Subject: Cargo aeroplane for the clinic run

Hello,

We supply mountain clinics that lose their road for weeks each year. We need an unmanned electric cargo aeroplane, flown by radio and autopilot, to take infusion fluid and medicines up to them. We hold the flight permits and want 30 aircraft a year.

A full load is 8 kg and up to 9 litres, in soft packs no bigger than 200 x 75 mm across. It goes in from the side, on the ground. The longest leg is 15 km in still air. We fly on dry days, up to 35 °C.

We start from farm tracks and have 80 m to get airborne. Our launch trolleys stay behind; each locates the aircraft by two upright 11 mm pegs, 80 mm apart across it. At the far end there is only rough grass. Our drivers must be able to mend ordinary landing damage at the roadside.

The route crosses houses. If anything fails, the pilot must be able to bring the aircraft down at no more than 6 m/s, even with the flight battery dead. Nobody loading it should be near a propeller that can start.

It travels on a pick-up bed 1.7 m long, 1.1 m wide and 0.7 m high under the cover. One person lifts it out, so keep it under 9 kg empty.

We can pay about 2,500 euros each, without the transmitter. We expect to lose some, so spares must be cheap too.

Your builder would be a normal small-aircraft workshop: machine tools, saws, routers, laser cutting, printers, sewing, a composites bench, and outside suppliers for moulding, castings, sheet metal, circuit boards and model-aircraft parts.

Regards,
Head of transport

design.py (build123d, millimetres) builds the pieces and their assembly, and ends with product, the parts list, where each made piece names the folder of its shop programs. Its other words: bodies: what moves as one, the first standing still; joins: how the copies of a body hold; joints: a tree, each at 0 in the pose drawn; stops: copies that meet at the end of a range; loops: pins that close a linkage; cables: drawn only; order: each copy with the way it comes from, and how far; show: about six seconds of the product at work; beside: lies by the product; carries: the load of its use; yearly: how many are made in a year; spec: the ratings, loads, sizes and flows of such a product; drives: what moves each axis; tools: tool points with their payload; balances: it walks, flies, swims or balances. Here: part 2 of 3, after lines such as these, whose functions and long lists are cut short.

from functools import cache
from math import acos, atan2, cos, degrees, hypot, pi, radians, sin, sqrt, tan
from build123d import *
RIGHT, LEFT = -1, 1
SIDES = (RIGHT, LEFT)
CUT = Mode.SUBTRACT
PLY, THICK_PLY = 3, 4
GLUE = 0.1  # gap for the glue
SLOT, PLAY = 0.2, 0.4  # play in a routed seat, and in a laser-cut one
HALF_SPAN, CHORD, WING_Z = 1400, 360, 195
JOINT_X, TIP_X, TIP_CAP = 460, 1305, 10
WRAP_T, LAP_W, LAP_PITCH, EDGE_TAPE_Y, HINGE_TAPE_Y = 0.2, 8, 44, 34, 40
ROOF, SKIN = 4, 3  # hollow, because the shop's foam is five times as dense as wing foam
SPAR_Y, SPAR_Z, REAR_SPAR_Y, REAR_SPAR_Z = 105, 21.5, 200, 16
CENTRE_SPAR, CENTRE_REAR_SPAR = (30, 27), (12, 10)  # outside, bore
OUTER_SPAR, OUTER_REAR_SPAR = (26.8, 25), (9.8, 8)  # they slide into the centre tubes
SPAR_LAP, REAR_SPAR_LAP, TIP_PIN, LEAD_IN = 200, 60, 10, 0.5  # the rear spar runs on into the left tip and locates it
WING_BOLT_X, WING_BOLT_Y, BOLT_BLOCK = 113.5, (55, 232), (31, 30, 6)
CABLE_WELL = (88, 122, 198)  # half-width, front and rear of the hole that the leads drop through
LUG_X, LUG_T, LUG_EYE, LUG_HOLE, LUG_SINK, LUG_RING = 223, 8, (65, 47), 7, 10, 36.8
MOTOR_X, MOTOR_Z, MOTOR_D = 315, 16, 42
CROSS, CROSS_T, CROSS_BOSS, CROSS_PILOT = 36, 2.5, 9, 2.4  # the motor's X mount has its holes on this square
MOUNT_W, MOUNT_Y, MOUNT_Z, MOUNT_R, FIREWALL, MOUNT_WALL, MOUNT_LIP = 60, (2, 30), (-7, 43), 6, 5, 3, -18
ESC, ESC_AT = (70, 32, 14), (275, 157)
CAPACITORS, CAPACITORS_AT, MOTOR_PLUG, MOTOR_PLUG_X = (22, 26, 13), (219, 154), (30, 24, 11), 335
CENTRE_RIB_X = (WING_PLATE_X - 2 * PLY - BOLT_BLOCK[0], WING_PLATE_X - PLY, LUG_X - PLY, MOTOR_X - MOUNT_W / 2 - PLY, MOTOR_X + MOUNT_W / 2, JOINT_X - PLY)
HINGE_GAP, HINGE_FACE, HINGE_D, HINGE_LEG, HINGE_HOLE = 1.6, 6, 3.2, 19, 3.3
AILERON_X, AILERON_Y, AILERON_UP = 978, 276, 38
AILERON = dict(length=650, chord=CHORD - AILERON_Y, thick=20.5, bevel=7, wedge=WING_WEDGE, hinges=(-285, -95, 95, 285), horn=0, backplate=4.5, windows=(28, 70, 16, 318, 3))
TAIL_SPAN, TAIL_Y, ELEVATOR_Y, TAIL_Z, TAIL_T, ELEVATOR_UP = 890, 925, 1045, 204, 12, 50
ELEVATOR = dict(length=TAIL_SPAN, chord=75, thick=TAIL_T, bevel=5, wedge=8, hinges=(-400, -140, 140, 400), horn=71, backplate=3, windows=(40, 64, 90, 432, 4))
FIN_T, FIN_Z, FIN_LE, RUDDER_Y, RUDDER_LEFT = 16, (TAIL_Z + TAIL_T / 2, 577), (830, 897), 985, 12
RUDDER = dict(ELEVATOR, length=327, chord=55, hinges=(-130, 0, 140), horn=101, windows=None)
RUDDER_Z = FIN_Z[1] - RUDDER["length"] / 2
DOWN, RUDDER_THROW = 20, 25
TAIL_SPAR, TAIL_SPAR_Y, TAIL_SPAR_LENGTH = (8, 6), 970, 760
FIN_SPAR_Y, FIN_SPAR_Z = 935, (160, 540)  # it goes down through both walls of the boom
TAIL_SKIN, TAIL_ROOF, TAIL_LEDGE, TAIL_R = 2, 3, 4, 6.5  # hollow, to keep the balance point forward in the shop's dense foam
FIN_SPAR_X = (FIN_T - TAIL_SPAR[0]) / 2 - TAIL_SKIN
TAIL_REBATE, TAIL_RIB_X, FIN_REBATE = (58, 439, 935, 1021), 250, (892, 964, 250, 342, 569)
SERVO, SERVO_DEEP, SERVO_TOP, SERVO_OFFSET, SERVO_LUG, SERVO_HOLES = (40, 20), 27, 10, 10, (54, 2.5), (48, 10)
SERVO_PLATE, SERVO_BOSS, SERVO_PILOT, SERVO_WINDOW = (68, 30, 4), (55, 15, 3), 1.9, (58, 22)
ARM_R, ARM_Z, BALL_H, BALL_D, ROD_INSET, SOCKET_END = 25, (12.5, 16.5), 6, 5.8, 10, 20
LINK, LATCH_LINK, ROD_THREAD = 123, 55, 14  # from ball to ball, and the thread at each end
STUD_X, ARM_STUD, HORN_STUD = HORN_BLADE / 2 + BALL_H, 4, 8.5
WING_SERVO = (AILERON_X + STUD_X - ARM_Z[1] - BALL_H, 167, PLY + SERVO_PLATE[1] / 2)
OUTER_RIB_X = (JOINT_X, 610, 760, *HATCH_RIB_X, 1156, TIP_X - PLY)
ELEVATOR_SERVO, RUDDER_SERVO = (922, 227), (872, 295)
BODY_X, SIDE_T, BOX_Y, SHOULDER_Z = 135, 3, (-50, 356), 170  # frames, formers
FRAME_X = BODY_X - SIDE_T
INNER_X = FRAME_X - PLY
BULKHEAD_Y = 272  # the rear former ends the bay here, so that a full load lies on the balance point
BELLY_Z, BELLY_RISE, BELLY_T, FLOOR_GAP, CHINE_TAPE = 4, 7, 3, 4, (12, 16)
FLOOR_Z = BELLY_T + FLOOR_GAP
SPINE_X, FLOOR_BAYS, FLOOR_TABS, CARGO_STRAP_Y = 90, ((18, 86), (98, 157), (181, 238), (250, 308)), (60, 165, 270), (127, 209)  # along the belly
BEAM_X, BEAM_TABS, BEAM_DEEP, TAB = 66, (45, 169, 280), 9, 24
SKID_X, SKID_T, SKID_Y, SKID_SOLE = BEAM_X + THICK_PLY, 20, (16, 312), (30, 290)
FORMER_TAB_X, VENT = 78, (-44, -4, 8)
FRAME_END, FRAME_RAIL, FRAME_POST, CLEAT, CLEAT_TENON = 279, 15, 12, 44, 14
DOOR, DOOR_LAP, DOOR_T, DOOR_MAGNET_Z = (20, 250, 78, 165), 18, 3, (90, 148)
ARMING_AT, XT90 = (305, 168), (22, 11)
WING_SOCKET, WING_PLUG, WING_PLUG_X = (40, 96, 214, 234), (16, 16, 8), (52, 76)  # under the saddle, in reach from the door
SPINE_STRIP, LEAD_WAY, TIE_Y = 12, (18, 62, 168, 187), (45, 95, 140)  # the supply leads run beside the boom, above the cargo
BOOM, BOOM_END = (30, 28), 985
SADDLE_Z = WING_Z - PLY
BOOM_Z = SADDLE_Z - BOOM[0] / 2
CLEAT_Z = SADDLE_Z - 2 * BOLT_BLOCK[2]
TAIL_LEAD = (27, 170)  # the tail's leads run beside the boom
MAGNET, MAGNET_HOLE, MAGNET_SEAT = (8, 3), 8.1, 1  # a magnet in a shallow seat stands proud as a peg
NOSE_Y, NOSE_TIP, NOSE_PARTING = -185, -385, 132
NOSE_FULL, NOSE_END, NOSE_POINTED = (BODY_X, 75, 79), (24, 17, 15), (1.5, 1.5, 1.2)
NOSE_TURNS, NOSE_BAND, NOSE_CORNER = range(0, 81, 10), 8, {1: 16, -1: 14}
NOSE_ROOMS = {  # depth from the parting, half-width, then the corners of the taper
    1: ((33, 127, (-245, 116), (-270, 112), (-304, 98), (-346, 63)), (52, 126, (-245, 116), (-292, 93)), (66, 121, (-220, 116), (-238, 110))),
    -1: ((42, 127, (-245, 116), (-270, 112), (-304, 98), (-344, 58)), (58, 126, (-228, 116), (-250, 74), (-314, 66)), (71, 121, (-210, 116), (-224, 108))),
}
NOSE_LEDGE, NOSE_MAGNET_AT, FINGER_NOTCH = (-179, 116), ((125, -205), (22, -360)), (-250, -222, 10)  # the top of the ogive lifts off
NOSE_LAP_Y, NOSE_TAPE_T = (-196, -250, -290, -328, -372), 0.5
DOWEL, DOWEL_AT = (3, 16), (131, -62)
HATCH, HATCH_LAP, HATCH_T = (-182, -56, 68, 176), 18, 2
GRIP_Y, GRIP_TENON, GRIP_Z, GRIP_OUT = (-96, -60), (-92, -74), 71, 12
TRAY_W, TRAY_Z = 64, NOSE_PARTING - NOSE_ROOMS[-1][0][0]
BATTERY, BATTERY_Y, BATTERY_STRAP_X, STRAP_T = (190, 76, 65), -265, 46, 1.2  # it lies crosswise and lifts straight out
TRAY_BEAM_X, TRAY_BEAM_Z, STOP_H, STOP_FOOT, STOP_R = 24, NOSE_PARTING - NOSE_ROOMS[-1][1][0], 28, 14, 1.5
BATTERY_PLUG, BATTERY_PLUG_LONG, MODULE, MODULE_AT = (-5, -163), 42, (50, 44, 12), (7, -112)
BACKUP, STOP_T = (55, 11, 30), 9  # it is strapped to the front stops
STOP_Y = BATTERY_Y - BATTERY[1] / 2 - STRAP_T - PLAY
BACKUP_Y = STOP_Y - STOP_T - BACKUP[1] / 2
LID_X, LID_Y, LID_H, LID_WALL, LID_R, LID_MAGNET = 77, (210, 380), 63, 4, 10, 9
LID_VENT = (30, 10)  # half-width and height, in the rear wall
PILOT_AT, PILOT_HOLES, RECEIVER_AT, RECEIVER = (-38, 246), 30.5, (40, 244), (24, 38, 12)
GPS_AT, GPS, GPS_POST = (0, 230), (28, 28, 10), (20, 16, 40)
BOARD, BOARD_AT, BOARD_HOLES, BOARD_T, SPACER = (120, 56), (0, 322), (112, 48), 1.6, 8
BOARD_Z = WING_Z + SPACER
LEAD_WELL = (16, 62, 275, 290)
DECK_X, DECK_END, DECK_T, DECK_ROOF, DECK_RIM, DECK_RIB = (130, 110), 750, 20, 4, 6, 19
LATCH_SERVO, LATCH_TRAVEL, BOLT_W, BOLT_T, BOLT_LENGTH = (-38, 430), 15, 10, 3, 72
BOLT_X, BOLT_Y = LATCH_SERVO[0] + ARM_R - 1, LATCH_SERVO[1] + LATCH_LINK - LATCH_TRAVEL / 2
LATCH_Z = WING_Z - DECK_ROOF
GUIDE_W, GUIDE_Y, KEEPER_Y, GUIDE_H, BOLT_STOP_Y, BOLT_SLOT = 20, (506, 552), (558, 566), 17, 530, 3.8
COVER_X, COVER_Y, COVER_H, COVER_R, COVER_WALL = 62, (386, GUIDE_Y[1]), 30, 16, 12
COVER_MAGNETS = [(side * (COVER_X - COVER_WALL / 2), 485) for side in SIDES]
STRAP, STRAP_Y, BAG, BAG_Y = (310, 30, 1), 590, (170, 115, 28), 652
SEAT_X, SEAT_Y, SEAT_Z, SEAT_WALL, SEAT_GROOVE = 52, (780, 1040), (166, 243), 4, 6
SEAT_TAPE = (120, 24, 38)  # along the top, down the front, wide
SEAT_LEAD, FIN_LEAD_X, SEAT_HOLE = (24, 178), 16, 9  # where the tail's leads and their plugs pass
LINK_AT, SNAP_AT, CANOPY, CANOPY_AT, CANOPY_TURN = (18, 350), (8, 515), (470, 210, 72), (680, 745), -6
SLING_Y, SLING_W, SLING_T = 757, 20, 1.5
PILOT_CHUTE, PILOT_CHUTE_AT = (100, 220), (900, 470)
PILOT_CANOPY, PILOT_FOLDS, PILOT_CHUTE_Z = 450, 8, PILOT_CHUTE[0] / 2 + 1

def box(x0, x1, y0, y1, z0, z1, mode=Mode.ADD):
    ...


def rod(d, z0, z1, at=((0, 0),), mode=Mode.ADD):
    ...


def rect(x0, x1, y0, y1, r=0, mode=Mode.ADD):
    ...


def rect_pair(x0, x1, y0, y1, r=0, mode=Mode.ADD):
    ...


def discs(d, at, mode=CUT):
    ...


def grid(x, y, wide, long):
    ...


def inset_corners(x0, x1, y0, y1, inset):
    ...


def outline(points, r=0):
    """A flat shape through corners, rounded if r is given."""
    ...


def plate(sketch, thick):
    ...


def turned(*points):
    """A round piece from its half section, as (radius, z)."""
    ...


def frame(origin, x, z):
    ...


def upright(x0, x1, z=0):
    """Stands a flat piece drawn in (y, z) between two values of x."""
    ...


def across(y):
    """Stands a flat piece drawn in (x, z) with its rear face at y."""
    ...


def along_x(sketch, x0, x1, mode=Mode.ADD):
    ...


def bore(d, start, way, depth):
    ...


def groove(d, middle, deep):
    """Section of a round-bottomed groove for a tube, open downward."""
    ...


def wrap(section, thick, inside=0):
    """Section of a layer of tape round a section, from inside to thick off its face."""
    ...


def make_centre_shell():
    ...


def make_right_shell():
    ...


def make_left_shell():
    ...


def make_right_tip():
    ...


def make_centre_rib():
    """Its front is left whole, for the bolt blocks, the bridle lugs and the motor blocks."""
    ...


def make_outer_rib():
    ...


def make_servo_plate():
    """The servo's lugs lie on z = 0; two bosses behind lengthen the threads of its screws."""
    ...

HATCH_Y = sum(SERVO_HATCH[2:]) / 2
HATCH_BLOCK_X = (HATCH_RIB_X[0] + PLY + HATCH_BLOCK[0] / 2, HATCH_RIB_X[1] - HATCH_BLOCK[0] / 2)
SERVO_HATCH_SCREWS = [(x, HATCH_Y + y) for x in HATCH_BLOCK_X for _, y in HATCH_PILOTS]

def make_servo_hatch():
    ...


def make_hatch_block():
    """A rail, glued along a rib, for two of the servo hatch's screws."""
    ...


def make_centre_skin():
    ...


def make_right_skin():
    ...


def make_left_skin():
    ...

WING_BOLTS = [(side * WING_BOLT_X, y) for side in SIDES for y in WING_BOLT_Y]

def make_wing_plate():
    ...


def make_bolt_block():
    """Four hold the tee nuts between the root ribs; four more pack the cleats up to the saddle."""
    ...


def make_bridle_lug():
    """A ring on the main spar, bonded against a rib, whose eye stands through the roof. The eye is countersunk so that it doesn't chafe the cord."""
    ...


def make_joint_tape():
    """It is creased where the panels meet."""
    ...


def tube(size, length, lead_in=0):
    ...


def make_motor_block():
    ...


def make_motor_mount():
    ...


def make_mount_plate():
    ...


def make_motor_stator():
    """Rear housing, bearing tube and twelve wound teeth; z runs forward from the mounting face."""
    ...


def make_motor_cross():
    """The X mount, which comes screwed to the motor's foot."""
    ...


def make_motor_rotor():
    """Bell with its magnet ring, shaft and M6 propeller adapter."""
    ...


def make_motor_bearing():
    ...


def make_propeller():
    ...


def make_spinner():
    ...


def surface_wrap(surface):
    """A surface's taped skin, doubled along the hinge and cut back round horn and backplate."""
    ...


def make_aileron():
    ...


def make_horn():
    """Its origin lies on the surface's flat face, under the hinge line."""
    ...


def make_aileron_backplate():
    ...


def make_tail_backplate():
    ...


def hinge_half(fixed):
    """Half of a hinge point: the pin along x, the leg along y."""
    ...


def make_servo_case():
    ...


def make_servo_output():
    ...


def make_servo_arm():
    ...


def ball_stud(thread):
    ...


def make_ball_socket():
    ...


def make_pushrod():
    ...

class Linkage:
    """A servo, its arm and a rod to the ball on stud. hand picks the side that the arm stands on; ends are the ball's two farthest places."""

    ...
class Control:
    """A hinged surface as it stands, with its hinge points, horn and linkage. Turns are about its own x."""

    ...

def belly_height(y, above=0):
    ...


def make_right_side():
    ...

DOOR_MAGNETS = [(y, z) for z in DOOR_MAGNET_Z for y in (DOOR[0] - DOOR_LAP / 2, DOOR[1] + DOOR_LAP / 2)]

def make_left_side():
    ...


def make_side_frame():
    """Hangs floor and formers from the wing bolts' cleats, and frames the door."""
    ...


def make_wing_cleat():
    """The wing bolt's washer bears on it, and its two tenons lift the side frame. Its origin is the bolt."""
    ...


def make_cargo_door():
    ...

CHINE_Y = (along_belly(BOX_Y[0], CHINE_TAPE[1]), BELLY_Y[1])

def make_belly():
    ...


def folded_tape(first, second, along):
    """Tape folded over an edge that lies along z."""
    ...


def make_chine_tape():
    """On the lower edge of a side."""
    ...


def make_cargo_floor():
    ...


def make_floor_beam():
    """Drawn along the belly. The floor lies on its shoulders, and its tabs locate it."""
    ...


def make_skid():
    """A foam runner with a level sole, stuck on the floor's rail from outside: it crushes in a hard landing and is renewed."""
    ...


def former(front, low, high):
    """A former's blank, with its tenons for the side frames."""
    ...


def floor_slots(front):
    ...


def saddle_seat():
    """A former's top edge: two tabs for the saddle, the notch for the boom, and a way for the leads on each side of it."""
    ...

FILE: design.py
def make_nose_former():
    top = SHOULDER_Z - 9
    with BuildSketch() as sketch:
        former(BOX_Y[0], belly_height(BOX_Y[0] + THICK_PLY, BELLY_T), SHOULDER_Z)
        rect(-(TRAY_W + PLAY) / 2, (TRAY_W + PLAY) / 2, TRAY_Z, top, mode=CUT)
        rect_pair(TRAY_BEAM_X - GLUE, TRAY_BEAM_X + PLY + GLUE, TRAY_BEAM_Z, TRAY_Z, mode=CUT)
        rect_pair(TRAY_W / 2 + 10, INNER_X - 10, 66, top, 8, CUT)
        rect_pair(5, INNER_X - 10, 23, 50, 8, CUT)
        rect(8 - TRAY_BEAM_X, TRAY_BEAM_X - 8, 64, TRAY_Z - 8, 6, CUT)
        floor_slots(BOX_Y[0])
    return plate(sketch.sketch, THICK_PLY)


def make_wing_former():
    """A cross beam under the leading edge, which holds the boom's front end."""
    with BuildSketch() as sketch:
        former(0, SHOULDER_Z - 4, SADDLE_Z)
        add(outline([(-INNER_X, SHOULDER_Z - 4), (-BOOM[0], BOOM_Z - 24), (BOOM[0], BOOM_Z - 24), (INNER_X, SHOULDER_Z - 4)]))
        saddle_seat()
    return plate(sketch.sketch, THICK_PLY)


def make_rear_former():
    front = BULKHEAD_Y - THICK_PLY
    with BuildSketch() as sketch:
        former(front, belly_height(BULKHEAD_Y, BELLY_T), SADDLE_Z)
        rect_pair(7, INNER_X - 10, belly_height(front) + 20, BOOM_Z - 24, 12, CUT)
        rect_pair(LEAD_WAY[1] + 8, INNER_X - 14, LEAD_WAY[2] - 5, SADDLE_Z - 9, 8, CUT)
        floor_slots(front)
        saddle_seat()
    return plate(sketch.sketch, THICK_PLY)


def make_rear_wall():
    top = WING_Z - DECK_T
    with BuildSketch() as sketch:
        rect(-BODY_X, BODY_X, belly_height(BOX_Y[1]), top)
        rect(-TAIL_LEAD[0] - 12, TAIL_LEAD[0] + 12, BOOM_Z - 18, top + 20, 6, CUT)
        for z in (95, 120):
            rect_pair(25, 95, z, z + 12, 5, CUT)
    return plate(sketch.sketch, SIDE_T)


PILOT_SCREWS = grid(*PILOT_AT, PILOT_HOLES, PILOT_HOLES)
BOARD_SCREWS = grid(*BOARD_AT, *BOARD_HOLES)
LID_MAGNETS = inset_corners(-LID_X, LID_X, *LID_Y, LID_MAGNET)


def make_saddle():
    """The box's top and the electronics' tray. The wing bolts only squeeze it."""
    inner, outer, step, rear = WING_BOLT_X - BOLT_BLOCK[0] / 2 - 6, INNER_X - 8, WING_BOLT_Y[0] + CLEAT / 2 + 6, CABLE_WELL[2] - 2
    with BuildSketch() as sketch:
        rect(-INNER_X, INNER_X, 0, BOX_Y[1])
        for y in (0, BULKHEAD_Y - THICK_PLY):
            rect_pair(FORMER_TAB_X - (TAB + PLAY) / 2, FORMER_TAB_X + (TAB + PLAY) / 2, y - GLUE, y + THICK_PLY + GLUE, mode=CUT)
        for side in SIDES:
            add(outline([(side * x, y) for x, y in ((SPINE_STRIP, 12), (inner, 12), (inner, step), (outer, step), (outer, rear), (SPINE_STRIP, rear))], 8), mode=CUT)
        rect_pair(*LEAD_WELL, 6, CUT)
        rect_pair(SPINE_STRIP, BOARD_HOLES[0] / 2 - 8, BOARD_AT[1] - 22, BOARD_AT[1] + 24, 8, CUT)
        rect_pair(LEAD_WELL[1] + 6, outer, BULKHEAD_Y + 8, BOX_Y[1] - 10, 8, CUT)
        discs(6.6, WING_BOLTS)
        discs(3.4, PILOT_SCREWS + BOARD_SCREWS)
        discs(MAGNET[0] + PLAY, LID_MAGNETS[:2])
    return plate(sketch.sketch, PLY)


def make_satellite_post():
    """Lifts the compass away from the supply leads. It is cut lying down."""
    with BuildSketch() as sketch:
        Rectangle(*GPS_POST[1:], align=(Align.CENTER, Align.MIN))
    return plate(sketch.sketch, GPS_POST[0])


# Nose


def nose_section(way, turn, grow=0):
    """Half a section of the nose, above (1) or below (-1) its parting."""
    full = cos(radians(turn))
    y = NOSE_Y + (NOSE_TIP - NOSE_Y) * sin(radians(turn)) / sin(radians(NOSE_TURNS[-1]))
    half, *heights = [end + (size - end) * full**power for size, end, power in zip(NOSE_FULL, NOSE_END, NOSE_POINTED)]
    high = heights[way < 0]
    with BuildSketch(Plane.XZ.offset(-y)) as sketch:
        rect(-half - grow, half + grow, 0, way * (high + grow))
        corner = NOSE_CORNER[way] + (high - NOSE_BAND - NOSE_CORNER[way]) * 0.8 * (1 - full)
        fillet([v for v in sketch.vertices() if abs(v.Y) > 1], corner + grow)
    return sketch.sketch.face()


@cache
def ogive(way, grow=0):
    with BuildPart() as nose:
        loft([nose_section(way, turn, grow) for turn in NOSE_TURNS])
    return nose.part


HATCH_MAGNETS = inset_corners(*HATCH, HATCH_LAP / 2)
NOSE_MAGNETS = [(side * x, y) for x, y in NOSE_MAGNET_AT for side in SIDES]
DOWELS = [(side * DOWEL_AT[0], DOWEL_AT[1]) for side in SIDES]


def nose_rooms(way):
    """Hollows a half in steps."""
    for deep, half, *taper in NOSE_ROOMS[way]:
        corners = [(BOX_Y[0] + 30, half), (NOSE_LEDGE[0] + 12, half), NOSE_LEDGE, *taper]
        extrude(outline([*[(x, y) for y, x in corners], *[(-x, y) for y, x in corners[::-1]]], 12), deep, dir=(0, 0, way), mode=CUT)


def nose_straight(way):
    """Adds the straight part, hollows the piece, and cuts half of the side hatch's opening and the holes for its magnets and the dowels."""
    extrude(nose_section(way, 0), BOX_Y[0] - NOSE_Y, dir=(0, 1, 0))
    nose_rooms(way)
    box(-BODY_X - 1, 20 - BODY_X, HATCH[0] + HATCH_LAP, HATCH[1] - HATCH_LAP, 0, way * NOSE_ROOMS[way][0][0], CUT)
    rod(DOWEL[0] + GLUE, 0, way * (DOWEL[1] / 2 + 1), DOWELS, CUT)
    for y, z in HATCH_MAGNETS:
        if way * (z - NOSE_PARTING) > 0:
            bore(MAGNET_HOLE, (-BODY_X, y, z - NOSE_PARTING), (1, 0, 0), 2 * MAGNET[1])


def make_upper_nose():
    with BuildPart() as nose:
        nose_straight(1)
    return nose.part


def make_lower_nose():
    with BuildPart() as nose:
        add(ogive(-1))
        nose_straight(-1)
        box(NOSE_LEDGE[1] - 10, BODY_X, *FINGER_NOTCH[:2], 0, -FINGER_NOTCH[2], CUT)
        rod(MAGNET_HOLE, 0, -MAGNET_SEAT, NOSE_MAGNETS, CUT)
    return nose.part


def make_battery_hatch():
    """The top of the ogive. It sits on four magnets that stand proud of the lower nose."""
    with BuildPart() as hatch:
        add(ogive(1))
        nose_rooms(1)
        rod(MAGNET_HOLE, 0, 2 * MAGNET[1] - MAGNET_SEAT, NOSE_MAGNETS, CUT)
    return hatch.part


def make_nose_wrap():
    """Strips of tape laid across the battery hatch, each lapping the next."""
    with BuildPart() as skin:
        with BuildSketch():
            for y in NOSE_LAP_Y:
                rect(-2 * BODY_X, 2 * BODY_X, y - LAP_W / 2, y + LAP_W / 2)
        extrude(amount=2 * NOSE_FULL[1], both=True)
        add(ogive(1, 2 * NOSE_TAPE_T), mode=Mode.INTERSECT)
        add(ogive(1, NOSE_TAPE_T))
        add(ogive(1), mode=CUT)
    return skin.part


def make_fairing():
    """Carries the top of the nose on to the leading edge. It is open behind, where the supply leads rise."""
    foot = SHOULDER_Z - NOSE_PARTING
    with BuildPart() as fairing:
        extrude(Pos(0, -NOSE_Y, 0) * nose_section(1, 0), -BOX_Y[0], dir=(0, -1, 0))
        split(bisect_by=Plane.XY.offset(foot))
        with BuildSketch(Plane.XY.offset(foot)):
            rect(18 - BODY_X, BODY_X - 18, BOX_Y[0] + 6, 20, 8)
        extrude(amount=NOSE_FULL[1] - foot - 8, mode=CUT)
    return fairing.part


def make_side_hatch():
    with BuildSketch() as sketch:
        rect(*HATCH, 4)
        rect(GRIP_TENON[0] - GLUE, GRIP_TENON[1] + GLUE, GRIP_Z - GLUE, GRIP_Z + PLY + GLUE, mode=CUT)
    return plate(sketch.sketch, HATCH_T)


def make_hatch_grip():
    """A tab to pinch, tenoned in the side hatch's lower rear corner. Its origin lies on the hatch's outer face."""
    with BuildSketch() as sketch:
        rect(-GRIP_OUT, 0, *GRIP_Y)
        fillet(sketch.vertices().group_by(Axis.X)[0], 5)
        rect(0, HATCH_T, *GRIP_TENON)
    return plate(sketch.sketch, PLY)


PACK_Y = (BATTERY_Y - BATTERY[1] / 2, BATTERY_Y + BATTERY[1] / 2)


def make_battery_tray():
    """A shelf on the nose's two ledges, and a tongue to the former that carries the plug and the power module."""
    with BuildSketch() as sketch:
        rect(-BATTERY[0] / 2, BATTERY[0] / 2, *PACK_Y, 5)
        rect(-TRAY_W / 2, TRAY_W / 2, BATTERY_Y, BOX_Y[0] + THICK_PLY + 6, 5)
        rect_pair(TRAY_W / 2, BATTERY[0] / 2 - 12, PACK_Y[0] + 12, PACK_Y[1] - 12, 8, CUT)
        rect(6 - TRAY_BEAM_X, TRAY_BEAM_X - 6, PACK_Y[0] + 12, BATTERY_PLUG[1] - BATTERY_PLUG_LONG / 2 - 4, 8, CUT)
        rect_pair(TRAY_BEAM_X - GLUE, TRAY_BEAM_X + PLY + GLUE, PACK_Y[1], PACK_Y[1] + STOP_FOOT + PLAY, mode=CUT)
        rect(8 - TRAY_BEAM_X, TRAY_BEAM_X - 8, MODULE_AT[1] + MODULE[1] / 2 + 4, BOX_Y[0] - 8, 6, CUT)
    return plate(sketch.sketch, PLY)


def make_tray_beam():
    """Ties the tray to the nose former. Its two horns stop the battery fore and aft."""
    rear, foot, top = PACK_Y[1] + PLAY, PACK_Y[1] + STOP_FOOT, TRAY_Z + STOP_H
    with BuildSketch() as sketch:
        rect(STOP_Y - STOP_T, BOX_Y[0] + THICK_PLY, TRAY_BEAM_Z, TRAY_Z)
        add(outline([(STOP_Y, TRAY_Z), (STOP_Y, top - 5), (STOP_Y - 3, top), (STOP_Y - STOP_T, top), (STOP_Y - STOP_T, TRAY_Z)]))
        add(outline([(rear, TRAY_Z), (rear, top - 5), (rear + 3, top), (rear + 7, top), (foot, TRAY_Z + PLY), (foot, TRAY_Z)]))
        fillet(sketch.vertices().sort_by_distance((STOP_Y, TRAY_Z))[0], STOP_R)
    return plate(sketch.sketch, PLY)


# Lid, deck and latch


def make_lid():
    with BuildPart() as lid:
        with BuildSketch():
            rect(-LID_X, LID_X, *LID_Y, LID_R)
        extrude(amount=LID_H)
        fillet(lid.edges().group_by(Axis.Z)[-1], 6)
        with BuildSketch():
            rect(LID_WALL - LID_X, LID_X - LID_WALL, LID_Y[0] + LID_WALL, LID_Y[1] - LID_WALL, 36)
        extrude(amount=LID_H - LID_WALL, mode=CUT)
        box(-LID_VENT[0], LID_VENT[0], LID_Y[1] - 2 * LID_WALL, LID_Y[1], 0, LID_VENT[1], CUT)
        rod(MAGNET_HOLE, 0, MAGNET[1], LID_MAGNETS, CUT)
    return lid.part


def deck_edge(y):
    return DECK_X[0] + (DECK_X[1] - DECK_X[0]) * (y - BOX_Y[1]) / (DECK_END - BOX_Y[1])


def make_deck():
    """Its origin lies on its top face."""
    x, y = LATCH_SERVO
    with BuildPart() as deck:
        extrude(outline([(side * deck_edge(at), at) for side, at in ((-1, BOX_Y[1]), (1, BOX_Y[1]), (1, DECK_END), (-1, DECK_END))]), DECK_T, dir=(0, 0, -1))
        fillet(deck.edges().group_by(Axis.Z)[-1].sort_by(Axis.Y)[1:], 4)
        for side in SIDES:
            for front, rear in ((LID_Y[1], STRAP_Y - 30), (STRAP_Y - 30 + DECK_RIM, DECK_END - DECK_RIM)):
                corners = [(DECK_RIB, front), (deck_edge(front) - DECK_RIM, front), (deck_edge(rear) - DECK_RIM, rear), (DECK_RIB, rear)]
                extrude(Plane.XY.offset(-DECK_T) * outline([(side * u, v) for u, v in corners], 8), DECK_T - DECK_ROOF, dir=(0, 0, 1), mode=CUT)
        extrude(across(DECK_END) * groove(BOOM[0] + SLOT, (0, BOOM_Z - WING_Z), DECK_T), DECK_END, dir=(0, -1, 0), mode=CUT)
        with BuildSketch():
            with Locations((x, y + SERVO_OFFSET)):
                RectangleRounded(*SERVO_WINDOW[::-1], 3.5)
        extrude(amount=-DECK_ROOF, mode=CUT)
        rod(MAGNET_HOLE, -MAGNET[1], 0, LID_MAGNETS[2:], CUT)
        rod(MAGNET_HOLE, -MAGNET_SEAT, 0, COVER_MAGNETS, CUT)
    return deck.part


BOLT_Z = LATCH_Z + ARM_Z[1] - BOLT_T


def make_latch_bolt():
    """Its origin is the ball stud's hole; the slot's ends are its two stops."""
    stop = BOLT_STOP_Y - BOLT_Y
    with BuildSketch() as sketch:
        with Locations((0, BOLT_LENGTH / 2 - 2)):
            SlotOverall(BOLT_LENGTH + 6, BOLT_W, rotation=90)
        with Locations((0, stop - LATCH_TRAVEL / 2)):
            SlotCenterToCenter(LATCH_TRAVEL + 2.9 - BOLT_SLOT, BOLT_SLOT, rotation=90, mode=CUT)
        discs(3, [(0, 0)])
    return plate(sketch.sketch, BOLT_T)


def make_latch_guide():
    """The shut bolt crosses a gap into a keeper, so the closing cord can't slide off its end."""
    z = BOLT_Z - WING_Z
    with BuildPart() as guide:
        box(-GUIDE_W / 2, GUIDE_W / 2, GUIDE_Y[0], KEEPER_Y[1], 0, GUIDE_H)
        box(-GUIDE_W / 2, GUIDE_W / 2, GUIDE_Y[1], KEEPER_Y[0], z - 4, GUIDE_H, CUT)
        box(-BOLT_W / 2 - 0.6, BOLT_W / 2 + 0.6, GUIDE_Y[0], KEEPER_Y[1], z - 0.3, z + BOLT_T + 0.3, CUT)
        rod(3.2, z, GUIDE_H, [(0, BOLT_STOP_Y)], CUT)
        rod(2.5, 0, z, [(0, BOLT_STOP_Y)], CUT)
    return guide.part


def make_latch_cover():
    with BuildPart() as cover:
        with BuildSketch():
            rect(-COVER_X, COVER_X, *COVER_Y, COVER_R + 6)
        extrude(amount=COVER_H)
        fillet(cover.edges().group_by(Axis.Z)[-1], COVER_R)
        with BuildSketch():
            rect(COVER_WALL - COVER_X, COVER_X - COVER_WALL, COVER_Y[0] + COVER_WALL, COVER_Y[1] - COVER_WALL, 12)
        extrude(amount=COVER_H - 6, mode=CUT)
        box(BOLT_X - GUIDE_W / 2 - 0.5, BOLT_X + GUIDE_W / 2 + 0.5, COVER_Y[1] - 20, COVER_Y[1], 0, GUIDE_H + 0.5, CUT)
        rod(MAGNET_HOLE, 0, 2 * MAGNET[1] - MAGNET_SEAT, COVER_MAGNETS, CUT)
    return cover.part


def make_parachute_strap():
    """It lies open. Packed, the two loops in its eyes meet on top of the bag, and the closing cord runs through them to the latch bolt."""
    with BuildSketch() as sketch:
        RectangleRounded(*STRAP[:2], 3)
        discs(6, [(side * (STRAP[0] / 2 - 14), 0) for side in SIDES])
    return plate(sketch.sketch, STRAP[2])


def heap(long, wide, high, folds):
    """Loose cloth along x, flat underneath, with folds that run slantwise over it."""
    sections, rows, points = [], 18, 4 * folds
    for k in range(rows + 1):
        full = 0.2 + 0.8 * sin(pi * k / rows) ** 0.5
        half, shift = wide / 2 * full * (1 + 0.08 * sin(1.3 * k)), 0.05 * wide * sin(0.9 * k)
        crest = [high * full * sin(pi * j / points) ** 0.7 * (0.8 + 0.13 * sin(pi * j / 2 + 0.8 * k) + 0.07 * sin(1.2 * k)) for j in range(1, points)]
        with BuildSketch(Plane.YZ.offset(long * (k / rows - 0.5))) as section:
            with BuildLine():
                fold = [Vector(shift + half * (2 * j / points - 1), z) for j, z in enumerate([0, *crest, 0])]
                add(Edge.make_spline(fold, parameters=list(range(points + 1))))
                Line(fold[-1], fold[0])
            make_face()
        sections.append(section.sketch.face())
    with BuildPart() as cloth:
        loft(sections)
    return cloth.part


def make_canopy():
    return heap(*CANOPY, 4)


def make_canopy_bag():
    return heap(*BAG, 3)


def make_pilot_chute():
    r, long, half = PILOT_CHUTE[0] / 2, PILOT_CHUTE[1], PILOT_CANOPY / 4
    with BuildPart() as chute:
        add(turned((0, 0), (r / 2, 0), (r, long / 2), (r, long), (0, long)))
        fillet(chute.edges().filter_by(GeomType.CIRCLE), 12)
        cloth = outline([(-r / 2, 15), (r / 2, 15), (half, long / 2), (r, long - 15), (-r, long - 15), (-half, long / 2)], 20)
        extrude(Plane.XZ.offset(PILOT_CHUTE_Z) * cloth, PILOT_FOLDS, dir=(0, 1, 0))
    return chute.part


def oval_link(long, wide, bar):
    with BuildPart() as link:
        with BuildSketch():
            SlotOverall(long, wide)
            SlotOverall(long - 2 * bar, wide - 2 * bar, mode=CUT)
        extrude(amount=bar)
        fillet(link.edges().filter_by(Axis.Z, reverse=True), 0.4 * bar)
    return link.part


def make_tail_sling():
    """Webbing sewn round the boom, with an eye on top for the bridle's tail leg."""
    r = BOOM[0] / 2
    with BuildSketch() as sketch:
        Circle(r + SLING_T)
        discs(8 + 2 * SLING_T, [(0, r + SLING_T + 4)], Mode.ADD)
        discs(8, [(0, r + SLING_T + 4)])
        Circle(r + GLUE / 2, mode=CUT)
    return plate(sketch.sketch, SLING_W)


def make_boom():
    """It lies along y, and is drilled across for the fin's spar."""
    with BuildPart() as boom:
        add(frame((0, 0, 0), (1, 0, 0), (0, 1, 0)) * tube(BOOM, BOOM_END))
        rod(TAIL_SPAR[0] + GLUE, -BOOM[0], BOOM[0], [(FIN_SPAR_X, FIN_SPAR_Y)], CUT)
    return boom.part


# Tail


def d_section(front, rear, thick):
    with BuildSketch() as sketch:
        discs(thick, [(front + thick / 2, 0)], Mode.ADD)
        rect(front + thick / 2, rear, -thick / 2, thick / 2)
    return sketch.sketch


def fin_edge(z):
    return FIN_LE[0] + (FIN_LE[1] - FIN_LE[0]) * (z - FIN_Z[0]) / (FIN_Z[1] - FIN_Z[0])


TAILPLANE_HINGES = [(x, ELEVATOR_Y - HINGE_GAP, 0) for x in ELEVATOR["hinges"]]
FIN_HINGES = [(0, RUDDER_Y - HINGE_GAP, RUDDER_Z - x) for x in RUDDER["hinges"]]


@cache
def tail_rebate():
    with BuildSketch() as sketch:
        rect(*TAIL_REBATE, TAIL_R)
    return sketch.sketch


@cache
def fin_rebate():
    front, rear, low, step, top = FIN_REBATE
    return outline([(front, low), (rear, low), (rear, top), (fin_edge(top) + 11, top), (fin_edge(step) + 11, step), (front, step)], TAIL_R)


def tail_skin(rebate):
    with BuildSketch() as sketch:
        add(rebate)
        offset(amount=-PLAY)
    return plate(sketch.sketch, TAIL_SKIN)


def make_tailplane_skin():
    return tail_skin(tail_rebate())


def make_fin_skin():
    return tail_skin(fin_rebate())


def make_tailplane():
    d, (root, tip, front, rear), web = TAIL_SPAR[0] + SLOT, TAIL_REBATE, TAIL_SPAR[0] / 2 + TAIL_ROOF
    under = Plane.XY.offset(-TAIL_T / 2)
    with BuildPart() as tailplane:
        along_x(d_section(TAIL_Y, ELEVATOR_Y - HINGE_GAP, TAIL_T), -TAIL_SPAN / 2, TAIL_SPAN / 2)
        with BuildSketch(under):
            rect_pair(*TAIL_REBATE, TAIL_R)
        extrude(amount=TAIL_SKIN, mode=CUT)
        with BuildSketch(under):
            for span in ((root + TAIL_LEDGE, TAIL_RIB_X - TAIL_LEDGE), (TAIL_RIB_X + TAIL_LEDGE, tip - TAIL_LEDGE)):
                rect_pair(*span, front + TAIL_LEDGE, TAIL_SPAR_Y - web, TAIL_R)
                rect_pair(*span, TAIL_SPAR_Y + web, rear - TAIL_LEDGE, TAIL_R)
            rect_pair(FIN_T / 2 + TAIL_LEDGE, SEAT_X - 2 * SEAT_WALL, TAIL_SPAR_Y + web, ELEVATOR_Y - 14, TAIL_R)
        extrude(amount=TAIL_T - TAIL_ROOF, mode=CUT)
        with BuildSketch(under):
            with Locations((0, TAIL_SPAR_Y)):
                SlotCenterToCenter(TAIL_SPAR_LENGTH, d)
        extrude(amount=TAIL_SKIN + TAIL_SPAR[0], mode=CUT)
        with BuildSketch(under):
            with Locations((FIN_SPAR_X, TAIL_Y)):
                SlotCenterToCenter(2 * (FIN_SPAR_Y - TAIL_Y), d, rotation=90)
        extrude(amount=TAIL_T, mode=CUT)
        for at in TAILPLANE_HINGES:
            bore(HINGE_HOLE, at, (0, -1, 0), HINGE_LEG + 1)
    return tailplane.part


def make_tailplane_wrap():
    """The taped skin of one half, from the seat to the tip."""
    rear = ELEVATOR_Y - HINGE_GAP
    with BuildSketch() as layer:
        add(d_section(TAIL_Y - WRAP_T, rear, TAIL_T + 2 * WRAP_T))
        add(d_section(TAIL_Y, rear, TAIL_T), mode=CUT)
    with BuildPart() as skin:
        along_x(layer.sketch, 0, TAIL_SPAN / 2 - SEAT_X)
    return skin.part


def fin_blade(heights, grow=0):
    with BuildPart() as blade:
        loft([frame((0, 0, at), (0, 1, 0), (0, 0, 1)) * d_section(fin_edge(at) - grow, RUDDER_Y - HINGE_GAP, FIN_T + 2 * grow).face() for at in heights], ruled=True)
    return blade.part


def make_fin_wrap():
    heights = (SEAT_Z[1], FIN_Z[1])
    with BuildPart() as skin:
        add(fin_blade(heights, WRAP_T))
        add(fin_blade(heights), mode=CUT)
        with Locations((0, RUDDER_SERVO[0], RUDDER_SERVO[1] + SERVO_OFFSET)):
            Box(2 * FIN_T, SERVO_PLATE[1] + 1, SERVO_PLATE[0] + 1, mode=CUT)
    return skin.part


def make_fin():
    d, (y, z), web, left = TAIL_SPAR[0] + SLOT, RUDDER_SERVO, TAIL_SPAR[0] / 2 + TAIL_ROOF, Plane.YZ.offset(FIN_T / 2)
    front, rear, low, step, top = [edge + way * TAIL_LEDGE for edge, way in zip(FIN_REBATE, (1, -1, 1, 1, -1))]
    with BuildPart() as fin:
        add(fin_blade(FIN_Z))
        extrude(left * fin_rebate(), TAIL_SKIN, dir=(-1, 0, 0), mode=CUT)
        with BuildSketch(left):
            rect(front, FIN_SPAR_Y - web, low, step - 2 * TAIL_LEDGE, TAIL_R)
            rect(FIN_SPAR_Y + web, rear, low, top, TAIL_R)
            add(outline([(fin_edge(step) + 15, step), (FIN_SPAR_Y - web, step), (FIN_SPAR_Y - web, top), (fin_edge(top) + 15, top)], TAIL_R))
        extrude(amount=TAIL_ROOF - FIN_T, mode=CUT)
        with BuildSketch(left):
            with Locations((FIN_SPAR_Y, sum(FIN_SPAR_Z) / 2)):
                SlotCenterToCenter(FIN_SPAR_Z[1] - FIN_SPAR_Z[0], d, rotation=90)
        extrude(amount=-TAIL_SKIN - TAIL_SPAR[0], mode=CUT)
        with BuildSketch(left):
            with Locations((y, z + SERVO_OFFSET)):
                RectangleRounded(*SERVO_WINDOW[::-1], 3.5)
        extrude(amount=-FIN_T, mode=CUT)
        for at in FIN_HINGES:
            bore(HINGE_HOLE, at, (0, -1, 0), HINGE_LEG + 1)
    return fin.part


def seat_holes(side):
    """Start, direction and depth of the holes for the servo leads."""
    holes = [((side * SEAT_LEAD[0], SEAT_Y[0], SEAT_LEAD[1]), (0, 1, 0), 14)]
    return holes + [((FIN_LEAD_X, RUDDER_SERVO[0], SEAT_Z[1]), (0, 0, -1), SEAT_WALL + 4)] * (side == LEFT)

def tail_cheek(side):
    """Half of the tail seat, hollowed from the middle plane. The fin's seat runs on as a groove over its top and down its front."""
    low, high, under, over = SEAT_Z[0] + SEAT_WALL, SEAT_Z[1] - SEAT_WALL, TAIL_Z - TAIL_T / 2, TAIL_Z + TAIL_T / 2
    with BuildSketch() as rooms:
        rect(SEAT_Y[0] + SEAT_GROOVE + SEAT_WALL, TAIL_Y - 10, low, high - SEAT_GROOVE, 6)
        rect(fin_edge(high), TAIL_Y - 10, low, high, 6)
        rect(TAIL_Y + 3, SEAT_Y[1] - 22, low, under - SEAT_WALL, 6)
        rect(ELEVATOR_SERVO[0] + 44, SEAT_Y[1] - SEAT_WALL, over + SEAT_WALL, high, 6)
    with BuildSketch() as window:
        with Locations((ELEVATOR_SERVO[0] + SERVO_OFFSET, ELEVATOR_SERVO[1])):
            RectangleRounded(*SERVO_WINDOW, 6)
    root, top, sill, front = SADDLE_Z - 2, SEAT_Z[1] + 20, SEAT_Z[1] - SEAT_GROOVE, SEAT_Y[0] + SEAT_GROOVE
    seat = [(fin_edge(root) - GLUE, root), (RUDDER_Y - 1, root), (RUDDER_Y - 1, top), (front - 30, top), (front - 30, BOOM_Z), (front, BOOM_Z), (front, sill), (fin_edge(sill) - GLUE, sill)]
    with BuildPart() as cheek:
        box(0, side * SEAT_X, *SEAT_Y, *SEAT_Z)
        face = cheek.faces().sort_by(Axis.X)[0 if side == RIGHT else -1]
        fillet([face.edges().sort_by(Axis.Z)[-1], face.edges().sort_by(Axis.Y)[0]], 4)
        along_x(rooms.sketch, 0, side * (SEAT_X - SEAT_WALL), CUT)
        along_x(Pos(0, TAIL_Z) * d_section(TAIL_Y - GLUE, SEAT_Y[1] + 10, TAIL_T + SLOT), 0, side * SEAT_X, CUT)
        along_x(outline(seat, 6), 0, side * (FIN_T / 2 + GLUE), CUT)
        bore(BOOM[0] + SLOT, (0, SEAT_Y[0], BOOM_Z), (0, 1, 0), SEAT_Y[1] - SEAT_Y[0])
        if side == RIGHT:
            along_x(window.sketch, 0, side * SEAT_X, CUT)
        for hole in seat_holes(side):
            bore(SEAT_HOLE, *hole)
    return cheek.part


def make_right_cheek():
    return tail_cheek(RIGHT)


def make_left_cheek():
    return tail_cheek(LEFT)


def make_seat_tape():
    """On the right cheek's upper front edge."""
    return folded_tape(*SEAT_TAPE)


# Electrics


def make_servo_board():
    with BuildSketch() as sketch:
        Rectangle(*BOARD)
        discs(3.2, grid(0, 0, *BOARD_HOLES))
    return plate(sketch.sketch, BOARD_T)


def make_flight_controller():
    """A 37 mm board with holes on 30.5: processor, gyro, barometer, USB socket and three plugs."""
    with BuildPart() as pilot:
        with BuildSketch():
            RectangleRounded(37, 37, 3)
            discs(3.2, grid(0, 0, PILOT_HOLES, PILOT_HOLES))
        extrude(amount=BOARD_T)
        for x, y, wide, long, high in ((-3, -2, 10, 10, 1.4), (7, -5, 4, 4, 1), (7, 3, 3, 4, 1), (14.5, 0, 8, 9, 3.2), (0, 15.5, 20, 6, 5), (-15.5, 0, 6, 16, 5), (0, -15.5, 12, 6, 5)):
            box(x - wide / 2, x + wide / 2, y - long / 2, y + long / 2, BOARD_T, BOARD_T + high)
    return pilot.part


def case(wide, long, high, r=1.5):
    with BuildPart() as part:
        box(-wide / 2, wide / 2, -long / 2, long / 2, 0, high)
        fillet(part.edges(), r)
    return part.part


def make_speed_controller():
    with BuildPart() as esc:
        add(case(*ESC))
        for k in range(-3, 4):
            box(-ESC[0] / 2 + 12, ESC[0] / 2 - 12, 4 * k - 1, 4 * k + 1, 0, 3, CUT)
    return esc.part


def make_arming_socket():
    with BuildPart() as socket:
        box(-XT90[0] / 2, XT90[0] / 2, -XT90[1] / 2, XT90[1] / 2, -20, 0)
        box(-XT90[0] / 2 - 4, XT90[0] / 2 + 4, -XT90[1] / 2 - 3, XT90[1] / 2 + 3, 0, 2)
        box(1.5 - XT90[0] / 2, XT90[0] / 2 - 1.5, 1.5 - XT90[1] / 2, XT90[1] / 2 - 1.5, -9, 2, CUT)
    return socket.part


def make_arming_plug():
    with BuildPart() as plug:
        box(1.55 - XT90[0] / 2, XT90[0] / 2 - 1.55, 1.55 - XT90[1] / 2, XT90[1] / 2 - 1.55, -9, 2)
        box(-XT90[0] / 2, XT90[0] / 2, -XT90[1] / 2, XT90[1] / 2, 2, 20)
        bore(7, (0, -XT90[1], 13), (0, 1, 0), 2 * XT90[1])
    return plug.part


def make_wing_socket():
    """Two XT60 sockets in one shell. Its origin lies on its top face."""
    with BuildPart() as socket:
        box(*WING_SOCKET, -WING_PLUG[2] - 1, 0)
        with Locations(*[(x, WING_SOCKET[2], -WING_PLUG[2] / 2) for x in WING_PLUG_X]):
            Box(WING_PLUG[0] - 2.5, WING_PLUG[1], WING_PLUG[2] - 2.5, mode=CUT)
    return socket.part


def make_wing_plug():
    """Its origin is the middle of its shoulder."""
    wide, long, high = WING_PLUG
    with BuildPart() as plug:
        Box(wide, long, high - 1, align=(Align.CENTER, Align.MAX, Align.CENTER))
        Box(wide - 2.46, long - 1, high - 2.46)
    return plug.part


def make_cable_tie():
    """Round the boom, the saddle's middle strip and the supply leads."""
    half = [(SPINE_STRIP, WING_Z), (32, SADDLE_Z - 6), (32, BOOM_Z + 2), (BOOM[0] / 2, BOOM_Z)]
    with BuildSketch() as bundle:
        add(outline([*half, *[(-x, z) for x, z in half[::-1]]]))
        discs(BOOM[0], [(0, BOOM_Z)], Mode.ADD)
    return plate(wrap(bundle.sketch, 1), 10)


def strap_loop(wide, high, broad):
    with BuildPart() as strap:
        with BuildSketch(Plane.XZ):
            rect(-wide / 2 - STRAP_T, wide / 2 + STRAP_T, -STRAP_T, high + STRAP_T, STRAP_T)
            rect(-wide / 2, wide / 2, 0, high, mode=CUT)
        extrude(amount=broad / 2, both=True)
        box(-14, 14, -broad / 2 - 2, broad / 2 + 2, high + STRAP_T / 2, high + 4)
    return strap.part


# Standard parts


def screw(d, length, head, high, drive, domed=False):
    """drive: the hexagon socket across flats, or 0 for a cross recess."""
    with BuildPart() as part:
        rod(d, -length, 0)
        rod(head, 0, high)
        fillet(part.edges().sort_by(Axis.Z)[-1], high * (0.7 if domed else 0.1))
        with BuildSketch(Plane.XY.offset(high)):
            if drive:
                RegularPolygon(drive / 2, 6, major_radius=False)
            else:
                Rectangle(d * 0.9, d * 0.25)
                Rectangle(d * 0.25, d * 0.9)
        extrude(amount=-high * 0.55, mode=CUT)
    return part.part


def nut(d, flats, high):
    with BuildPart() as part:
        with BuildSketch():
            RegularPolygon(flats / 2, 6, major_radius=False)
            Circle(d / 2, mode=CUT)
        extrude(amount=high)
    return part.part


def pin(d, length):
    return turned((0, 0), (d / 2, 0), (d / 2, length), (0, length))


def make_tee_nut():
    return turned((3, -5.5), (3.75, -5.5), (3.75, 0), (9.5, 0), (9.5, 1.3), (3, 1.3))


# Where things stand

WING = Pos(0, 0, WING_Z)
FLIPPED = Pos(0, 0, SKIN) * Rot(0, 180, 0)  # a left-hand skin turned over for the right
BELLY = Pos(0, BOX_Y[0], BELLY_Z) * Rot(BELLY_RISE, 0, 0)
NOSE = Pos(0, 0, NOSE_PARTING)
DOWNWARD = Rot(180, 0, 0)
MOUNTS = [Pos(side * MOTOR_X, 0, WING_Z) for side in SIDES]
MOTORS = [frame((side * MOTOR_X, MOUNT_Y[0] - CROSS_T, WING_Z + MOTOR_Z), (1, 0, 0), (0, -1, 0)) for side in SIDES]
ARMING = frame((BODY_X, *ARMING_AT), (0, 1, 0), (1, 0, 0))
HALF_WEDGE = ELEVATOR["wedge"] / 2
CONTROLS = [
    *[
        Control(f"{name} aileron", AILERON, Pos(side * AILERON_X, AILERON_Y, WING_Z + AILERON["thick"] / 2), AILERON_UP, (-DOWN, AILERON_UP),
                frame((side * WING_SERVO[0], WING_SERVO[1], WING_Z + WING_SERVO[2]), (0, -1, 0), (side, 0, 0)), side, -side)
        for name, side in (("right", RIGHT), ("left", LEFT))
    ],
    Control("elevator", ELEVATOR, Pos(0, ELEVATOR_Y, TAIL_Z) * Rot(0, 180, 0), HALF_WEDGE - ELEVATOR_UP, (HALF_WEDGE - ELEVATOR_UP, HALF_WEDGE + DOWN),
            frame((-SEAT_X - SERVO_PLATE[2], *ELEVATOR_SERVO), (0, 1, 0), (-1, 0, 0)), 1, -1),
    Control("rudder", RUDDER, frame((0, RUDDER_Y, RUDDER_Z), (0, 0, -1), (1, 0, 0)), HALF_WEDGE + RUDDER_LEFT, (HALF_WEDGE - RUDDER_THROW, HALF_WEDGE + RUDDER_THROW),
            frame((-FIN_T / 2 - SERVO_PLATE[2], *RUDDER_SERVO), (0, 0, 1), (-1, 0, 0)), -1, -1),
]
BOLT = Pos(BOLT_X, BOLT_Y, BOLT_Z)
LATCH = Linkage("latch", frame((*LATCH_SERVO, LATCH_Z), (0, 1, 0), (0, 0, 1)), BOLT * Pos(0, 0, BOLT_T), LATCH_LINK, -1,
                [Vector(BOLT_X, BOLT_Y + travel, BOLT_Z + BOLT_T + BALL_H) for travel in (0, LATCH_TRAVEL)])
LINKAGES = [control.linkage for control in CONTROLS] + [LATCH]
OUTER_SPAR_LENGTH, REAR_SPAR_LENGTH = TIP_X - JOINT_X + SPAR_LAP, TIP_X - JOINT_X + REAR_SPAR_LAP + TIP_PIN
TRAY_TOP, COVER_TOP = TRAY_Z + PLY, WING_Z + COVER_H


def spanwise(x, y, z):
    return frame((x, y, z), (0, 1, 0), (1, 0, 0))


if __name__ == "__main__":
    magnet, m3_nut, pushrod_long = pin(*MAGNET), nut(3, 5.5, 2.4), make_pushrod()
    centre_rib, outer_rib, centre_skin, tailplane_skin = make_centre_rib(), make_outer_rib(), make_centre_skin(), make_tailplane_skin()
    servo_hatch, hatch_block, hatch_screw = make_servo_hatch(), make_hatch_block(), screw(2.2, 13, 4.2, 1.8, 0, True)
    arm_stud, horn_stud, lock_nut, dowel = ball_stud(ARM_STUD), ball_stud(HORN_STUD), nut(3, 5.5, 4), pin(*DOWEL)
    outer_spar, outer_rear_spar = tube(OUTER_SPAR, OUTER_SPAR_LENGTH, LEAD_IN), tube(OUTER_REAR_SPAR, REAR_SPAR_LENGTH, LEAD_IN)
    bolt_block, tee_nut, lug, tape = make_bolt_block(), make_tee_nut(), make_bridle_lug(), make_joint_tape()
    block, mount, mount_plate, esc = make_motor_block(), make_motor_mount(), make_mount_plate(), make_speed_controller()
    stator, rotor, bearing, propeller, spinner = make_motor_stator(), make_motor_rotor(), make_motor_bearing(), make_propeller(), make_spinner()
    aileron, horn, aileron_backplate, tail_backplate = make_aileron(), make_horn(), make_aileron_backplate(), make_tail_backplate()
    hinge_fork, hinge_tongue, servo_plate, skid = hinge_half(True), hinge_half(False), make_servo_plate(), make_skid()
    servo, output, arm, socket = make_servo_case(), make_servo_output(), make_servo_arm(), make_ball_socket()
    wing_bolt, wing_washer = screw(6, 30, 10, 6, 5), tube((12, 6.4), 1.6)
    mount_bolt, mount_washer, mount_nut = screw(4, 55, 7, 4, 3), tube((9, 4.3), 0.8), nut(4, 7, 5)
    motor_screw, arm_screw, board_screw = screw(2.9, 16, 5.5, 2.4, 0, True), screw(3, 6, 5.7, 1.65, 2, True), screw(3, 18, 5.6, 2.4, 0, True)
    servo_screw, aileron_screw, tail_screw = screw(2.2, 9.5, 4.2, 1.8, 0, True), screw(3, 30, 5.6, 2.4, 0, True), screw(3, 20, 5.6, 2.4, 0, True)
    spacer, servo_plug = tube((6, 3.2), SPACER), case(28, 9, 4, 0.5)
    battery_strap, cargo_strap = strap_loop(BATTERY[1], PLY + BATTERY[2], 20), strap_loop(2 * SPINE_X, PLY, 25)
    side_frame, cleat, floor_beam, tray_beam, chine_tape = make_side_frame(), make_wing_cleat(), make_floor_beam(), make_tray_beam(), make_chine_tape()
    cross, capacitors, motor_plug, wing_plug, cable_tie = make_motor_cross(), case(*CAPACITORS, 5), case(*MOTOR_PLUG), make_wing_plug(), make_cable_tie()
    aileron_wrap, tailplane_wrap = surface_wrap(AILERON), make_tailplane_wrap()
    assembly = Compound(children=[
        BELLY * Pos(0, 0, FLOOR_Z) * make_cargo_floor(),  # Cargo floor-1
        across(BOX_Y[0] + THICK_PLY) * make_nose_former(),  # Nose former-1
        across(THICK_PLY) * make_wing_former(),  # Wing former-1
        across(BULKHEAD_Y) * make_rear_former(),  # Rear former-1
        *[upright(side * INNER_X, side * FRAME_X) * side_frame for side in SIDES],  # Side frame
        *[Pos(x, y, CLEAT_Z) * Rot(0, 0, 0 if x > 0 else 180) * cleat for x, y in WING_BOLTS],  # Wing cleat
        Pos(0, 0, SADDLE_Z) * make_saddle(),  # Saddle-1
        Pos(0, 0, BOOM_Z) * make_boom(),  # Boom-1
        Pos(0, SLING_Y + SLING_W, BOOM_Z) * Rot(90, 0, 0) * make_tail_sling(),  # Tail sling-1
        *[across(y) * cable_tie for y in TIE_Y],  # Cable tie
        BELLY * make_belly(),  # Belly-1
        *[BELLY * upright(side * BEAM_X, side * SKID_X) * floor_beam for side in SIDES],  # Floor beam
        *[BELLY * upright(side * SKID_X, side * (SKID_X + SKID_T)) * skid for side in SIDES],  # Skid
        *[BELLY * Pos(0, y, FLOOR_Z) * cargo_strap for y in CARGO_STRAP_Y],  # Cargo strap
        upright(-FRAME_X, -BODY_X) * make_right_side(),  # Right side-1
        upright(FRAME_X, BODY_X) * make_left_side(),  # Left side-1
        *[BELLY * frame((side * BODY_X, y, 0), (-side, 0, 0), (0, side, 0)) * chine_tape for side, y in zip(SIDES, CHINE_Y[::-1])],  # Chine tape
        upright(BODY_X, BODY_X + DOOR_T) * make_cargo_door(),  # Cargo door-1
        *[spanwise(BODY_X - k * MAGNET[1], y, z) * magnet for k in (1, 2) for y, z in DOOR_MAGNETS],  # Door magnet
        across(BOX_Y[1] + SIDE_T) * make_rear_wall(),  # Rear wall-1
        NOSE * make_lower_nose(),  # Lower nose-1
        NOSE * make_upper_nose(),  # Upper nose-1
        *[NOSE * Pos(*at, -DOWEL[1] / 2) * dowel for at in DOWELS],  # Nose dowel
        NOSE * make_battery_hatch(),  # Battery hatch-1
        NOSE * make_nose_wrap(),  # Nose wrap-1
        *[NOSE * Pos(*at, k * MAGNET[1] - MAGNET_SEAT) * magnet for k in (1, 0) for at in NOSE_MAGNETS],  # Nose magnet
        NOSE * make_fairing(),  # Fairing-1
        upright(-BODY_X, -BODY_X - HATCH_T) * make_side_hatch(),  # Side hatch-1
        Pos(-BODY_X - HATCH_T, 0, GRIP_Z) * make_hatch_grip(),  # Hatch grip-1
        *[spanwise(k * MAGNET[1] - BODY_X, y, z) * magnet for k in (0, 1) for y, z in HATCH_MAGNETS],  # Hatch magnet
        Pos(0, 0, TRAY_Z) * make_battery_tray(),  # Battery tray-1
        *[upright(side * TRAY_BEAM_X, side * (TRAY_BEAM_X + PLY)) * tray_beam for side in SIDES],  # Tray beam
        Pos(0, BATTERY_Y, TRAY_TOP) * case(*BATTERY, 4),  # Battery-1
        Pos(0, BACKUP_Y, TRAY_Z) * case(*BACKUP),  # Backup battery-1
        frame((0, STOP_Y, TRAY_Z + BACKUP[2] / 2), (1, 0, 0), (0, -1, 0)) * strap_loop(BACKUP[0], STOP_T + BACKUP[1], 10),  # Backup strap-1
        *[Pos(side * BATTERY_STRAP_X, BATTERY_Y, TRAY_Z) * Rot(0, 0, 90) * battery_strap for side in SIDES],  # Battery strap
        Pos(*BATTERY_PLUG, TRAY_TOP) * case(XT90[0], BATTERY_PLUG_LONG, XT90[1]),  # Battery plug-1
        ARMING * make_arming_socket(),  # Arming socket-1
        ARMING * make_arming_plug(),  # Arming plug-1
        Pos(*MODULE_AT, TRAY_TOP) * case(*MODULE),  # Power module-1
        Pos(0, 0, SADDLE_Z) * make_wing_socket(),  # Wing socket-1
        *[Pos(x, WING_SOCKET[2], SADDLE_Z - WING_PLUG[2] / 2) * wing_plug for x in WING_PLUG_X],  # Wing plug
        Pos(*BOARD_AT, BOARD_Z) * make_servo_board(),  # Servo board-1
        Pos(*PILOT_AT, BOARD_Z) * make_flight_controller(),  # Flight controller-1
        *[Pos(*at, WING_Z) * spacer for at in BOARD_SCREWS],  # Spacer
        *[Pos(*at, WING_Z) * spacer for at in PILOT_SCREWS],  # Damper
        *[Pos(*at, BOARD_Z + BOARD_T) * board_screw for at in BOARD_SCREWS + PILOT_SCREWS],  # Board screw
        *[Pos(*at, SADDLE_Z) * DOWNWARD * lock_nut for at in BOARD_SCREWS + PILOT_SCREWS],  # Board nut
        Pos(*RECEIVER_AT, WING_Z) * case(*RECEIVER),  # Receiver-1
        WING * make_lid(),  # Lid-1
        spanwise(GPS_AT[0] - GPS_POST[0] / 2, GPS_AT[1], WING_Z) * make_satellite_post(),  # Satellite post-1
        Pos(*GPS_AT, WING_Z + GPS_POST[2]) * case(*GPS),  # Satellite module-1
        *[Pos(*at, WING_Z - k * MAGNET[1]) * magnet for k in (0, 1) for at in LID_MAGNETS],  # Lid magnet
        WING * make_deck(),  # Deck-1
        Pos(BOLT_X, 0, WING_Z) * make_latch_guide(),  # Latch guide-1
        BOLT * make_latch_bolt(),  # Latch bolt-1
        Pos(BOLT_X, BOLT_STOP_Y, WING_Z + GUIDE_H) * screw(2.9, 16, 5.5, 2.4, 0, True),  # Stop screw-1
        WING * make_latch_cover(),  # Latch cover-1
        *[Pos(*at, WING_Z + k * MAGNET[1] - MAGNET_SEAT) * magnet for k in (1, 0) for at in COVER_MAGNETS],  # Cover magnet
        Pos(0, STRAP_Y, WING_Z) * make_parachute_strap(),  # Parachute strap-1
        Pos(0, BAG_Y, WING_Z + STRAP[2]) * Rot(0, 0, 90) * make_canopy_bag(),  # Canopy bag-1
        Pos(*CANOPY_AT, 0) * Rot(0, 0, CANOPY_TURN) * make_canopy(),  # Canopy-1
        spanwise(*PILOT_CHUTE_AT, PILOT_CHUTE_Z) * make_pilot_chute(),  # Pilot chute-1
        Pos(*LINK_AT, WING_Z + LID_H) * Rot(0, 0, 100) * oval_link(56, 28, 7),  # Riser link-1
        Pos(*SNAP_AT, COVER_TOP) * Rot(0, 0, 85) * oval_link(50, 22, 5),  # Snap link-1
        make_right_cheek(),  # Right cheek-1
        make_left_cheek(),  # Left cheek-1
        frame((SEAT_WALL + SEAT_TAPE[2] - SEAT_X, SEAT_Y[0], SEAT_Z[1]), (0, 1, 0), (-1, 0, 0)) * make_seat_tape(),  # Seat tape-1
        Pos(0, 0, TAIL_Z) * make_tailplane(),  # Tailplane-1
        spanwise(-TAIL_SPAR_LENGTH / 2, TAIL_SPAR_Y, TAIL_Z + TAIL_SKIN + (TAIL_SPAR[0] - TAIL_T) / 2) * tube(TAIL_SPAR, TAIL_SPAR_LENGTH),  # Tailplane spar-1
        *[Pos(x, 0, TAIL_Z - TAIL_T / 2) * tailplane_skin for x in (-sum(TAIL_REBATE[:2]), 0)],  # Tailplane skin
        *[Pos(x, 0, TAIL_Z) * tailplane_wrap for x in (-TAIL_SPAN / 2, SEAT_X)],  # Tailplane wrap
        make_fin(),  # Fin-1
        make_fin_wrap(),  # Fin wrap-1
        Pos(FIN_SPAR_X, FIN_SPAR_Y, FIN_SPAR_Z[0]) * tube(TAIL_SPAR, FIN_SPAR_Z[1] - FIN_SPAR_Z[0]),  # Fin spar-1
        upright(FIN_T / 2 - TAIL_SKIN, FIN_T / 2) * make_fin_skin(),  # Fin skin-1
        spanwise(-JOINT_X, SPAR_Y, WING_Z + SPAR_Z) * tube(CENTRE_SPAR, 2 * JOINT_X),  # Centre spar-1
        spanwise(-JOINT_X, REAR_SPAR_Y, WING_Z + REAR_SPAR_Z) * tube(CENTRE_REAR_SPAR, 2 * JOINT_X),  # Centre rear spar-1
        *[upright(side * x, side * (x + PLY), WING_Z) * centre_rib for side in SIDES for x in CENTRE_RIB_X],  # Centre rib
        *[upright(side * LUG_X, side * (LUG_X + LUG_T), WING_Z) * lug for side in SIDES],  # Bridle lug
        WING * make_wing_plate(),  # Wing plate-1
        *[Pos(*at, z) * bolt_block for z in (WING_Z + PLY, SADDLE_Z - BOLT_BLOCK[2]) for at in WING_BOLTS],  # Bolt block
        *[Pos(*at, WING_Z + PLY + BOLT_BLOCK[2]) * tee_nut for at in WING_BOLTS],  # Tee nut
        *[Pos(*at, CLEAT_Z) * DOWNWARD * wing_washer for at in WING_BOLTS],  # Wing washer
        *[Pos(*at, CLEAT_Z - 1.6) * DOWNWARD * wing_bolt for at in WING_BOLTS],  # Wing bolt
        WING * make_centre_shell(),  # Centre shell-1
        *[place * centre_skin for place in (WING * FLIPPED, WING)],  # Centre skin
        *[spanwise(x, SPAR_Y, WING_Z + SPAR_Z) * outer_spar for x in (-TIP_X, JOINT_X - SPAR_LAP)],  # Outer spar
        *[spanwise(x, REAR_SPAR_Y, WING_Z + REAR_SPAR_Z) * outer_rear_spar for x in (-TIP_X - TIP_PIN, JOINT_X - REAR_SPAR_LAP)],  # Outer rear spar
        *[upright(side * x, side * (x + PLY), WING_Z) * outer_rib for side in SIDES for x in OUTER_RIB_X],  # Outer rib
        *[place * servo_hatch for place in (WING * FLIPPED, WING)],  # Servo hatch
        *[Pos(side * x, HATCH_Y, WING_Z + SKIN) * hatch_block for side in SIDES for x in HATCH_BLOCK_X],  # Hatch block
        *[Pos(side * x, y, WING_Z) * DOWNWARD * hatch_screw for side in SIDES for x, y in SERVO_HATCH_SCREWS],  # Hatch screw
        Pos(-JOINT_X, 0, WING_Z) * make_right_shell(),  # Right shell-1
        Pos(JOINT_X, 0, WING_Z) * make_left_shell(),  # Left shell-1
        WING * FLIPPED * make_right_skin(),  # Right skin-1
        WING * make_left_skin(),  # Left skin-1
        upright(-HALF_SPAN, TIP_CAP - HALF_SPAN, WING_Z) * make_right_tip(),  # Right tip-1
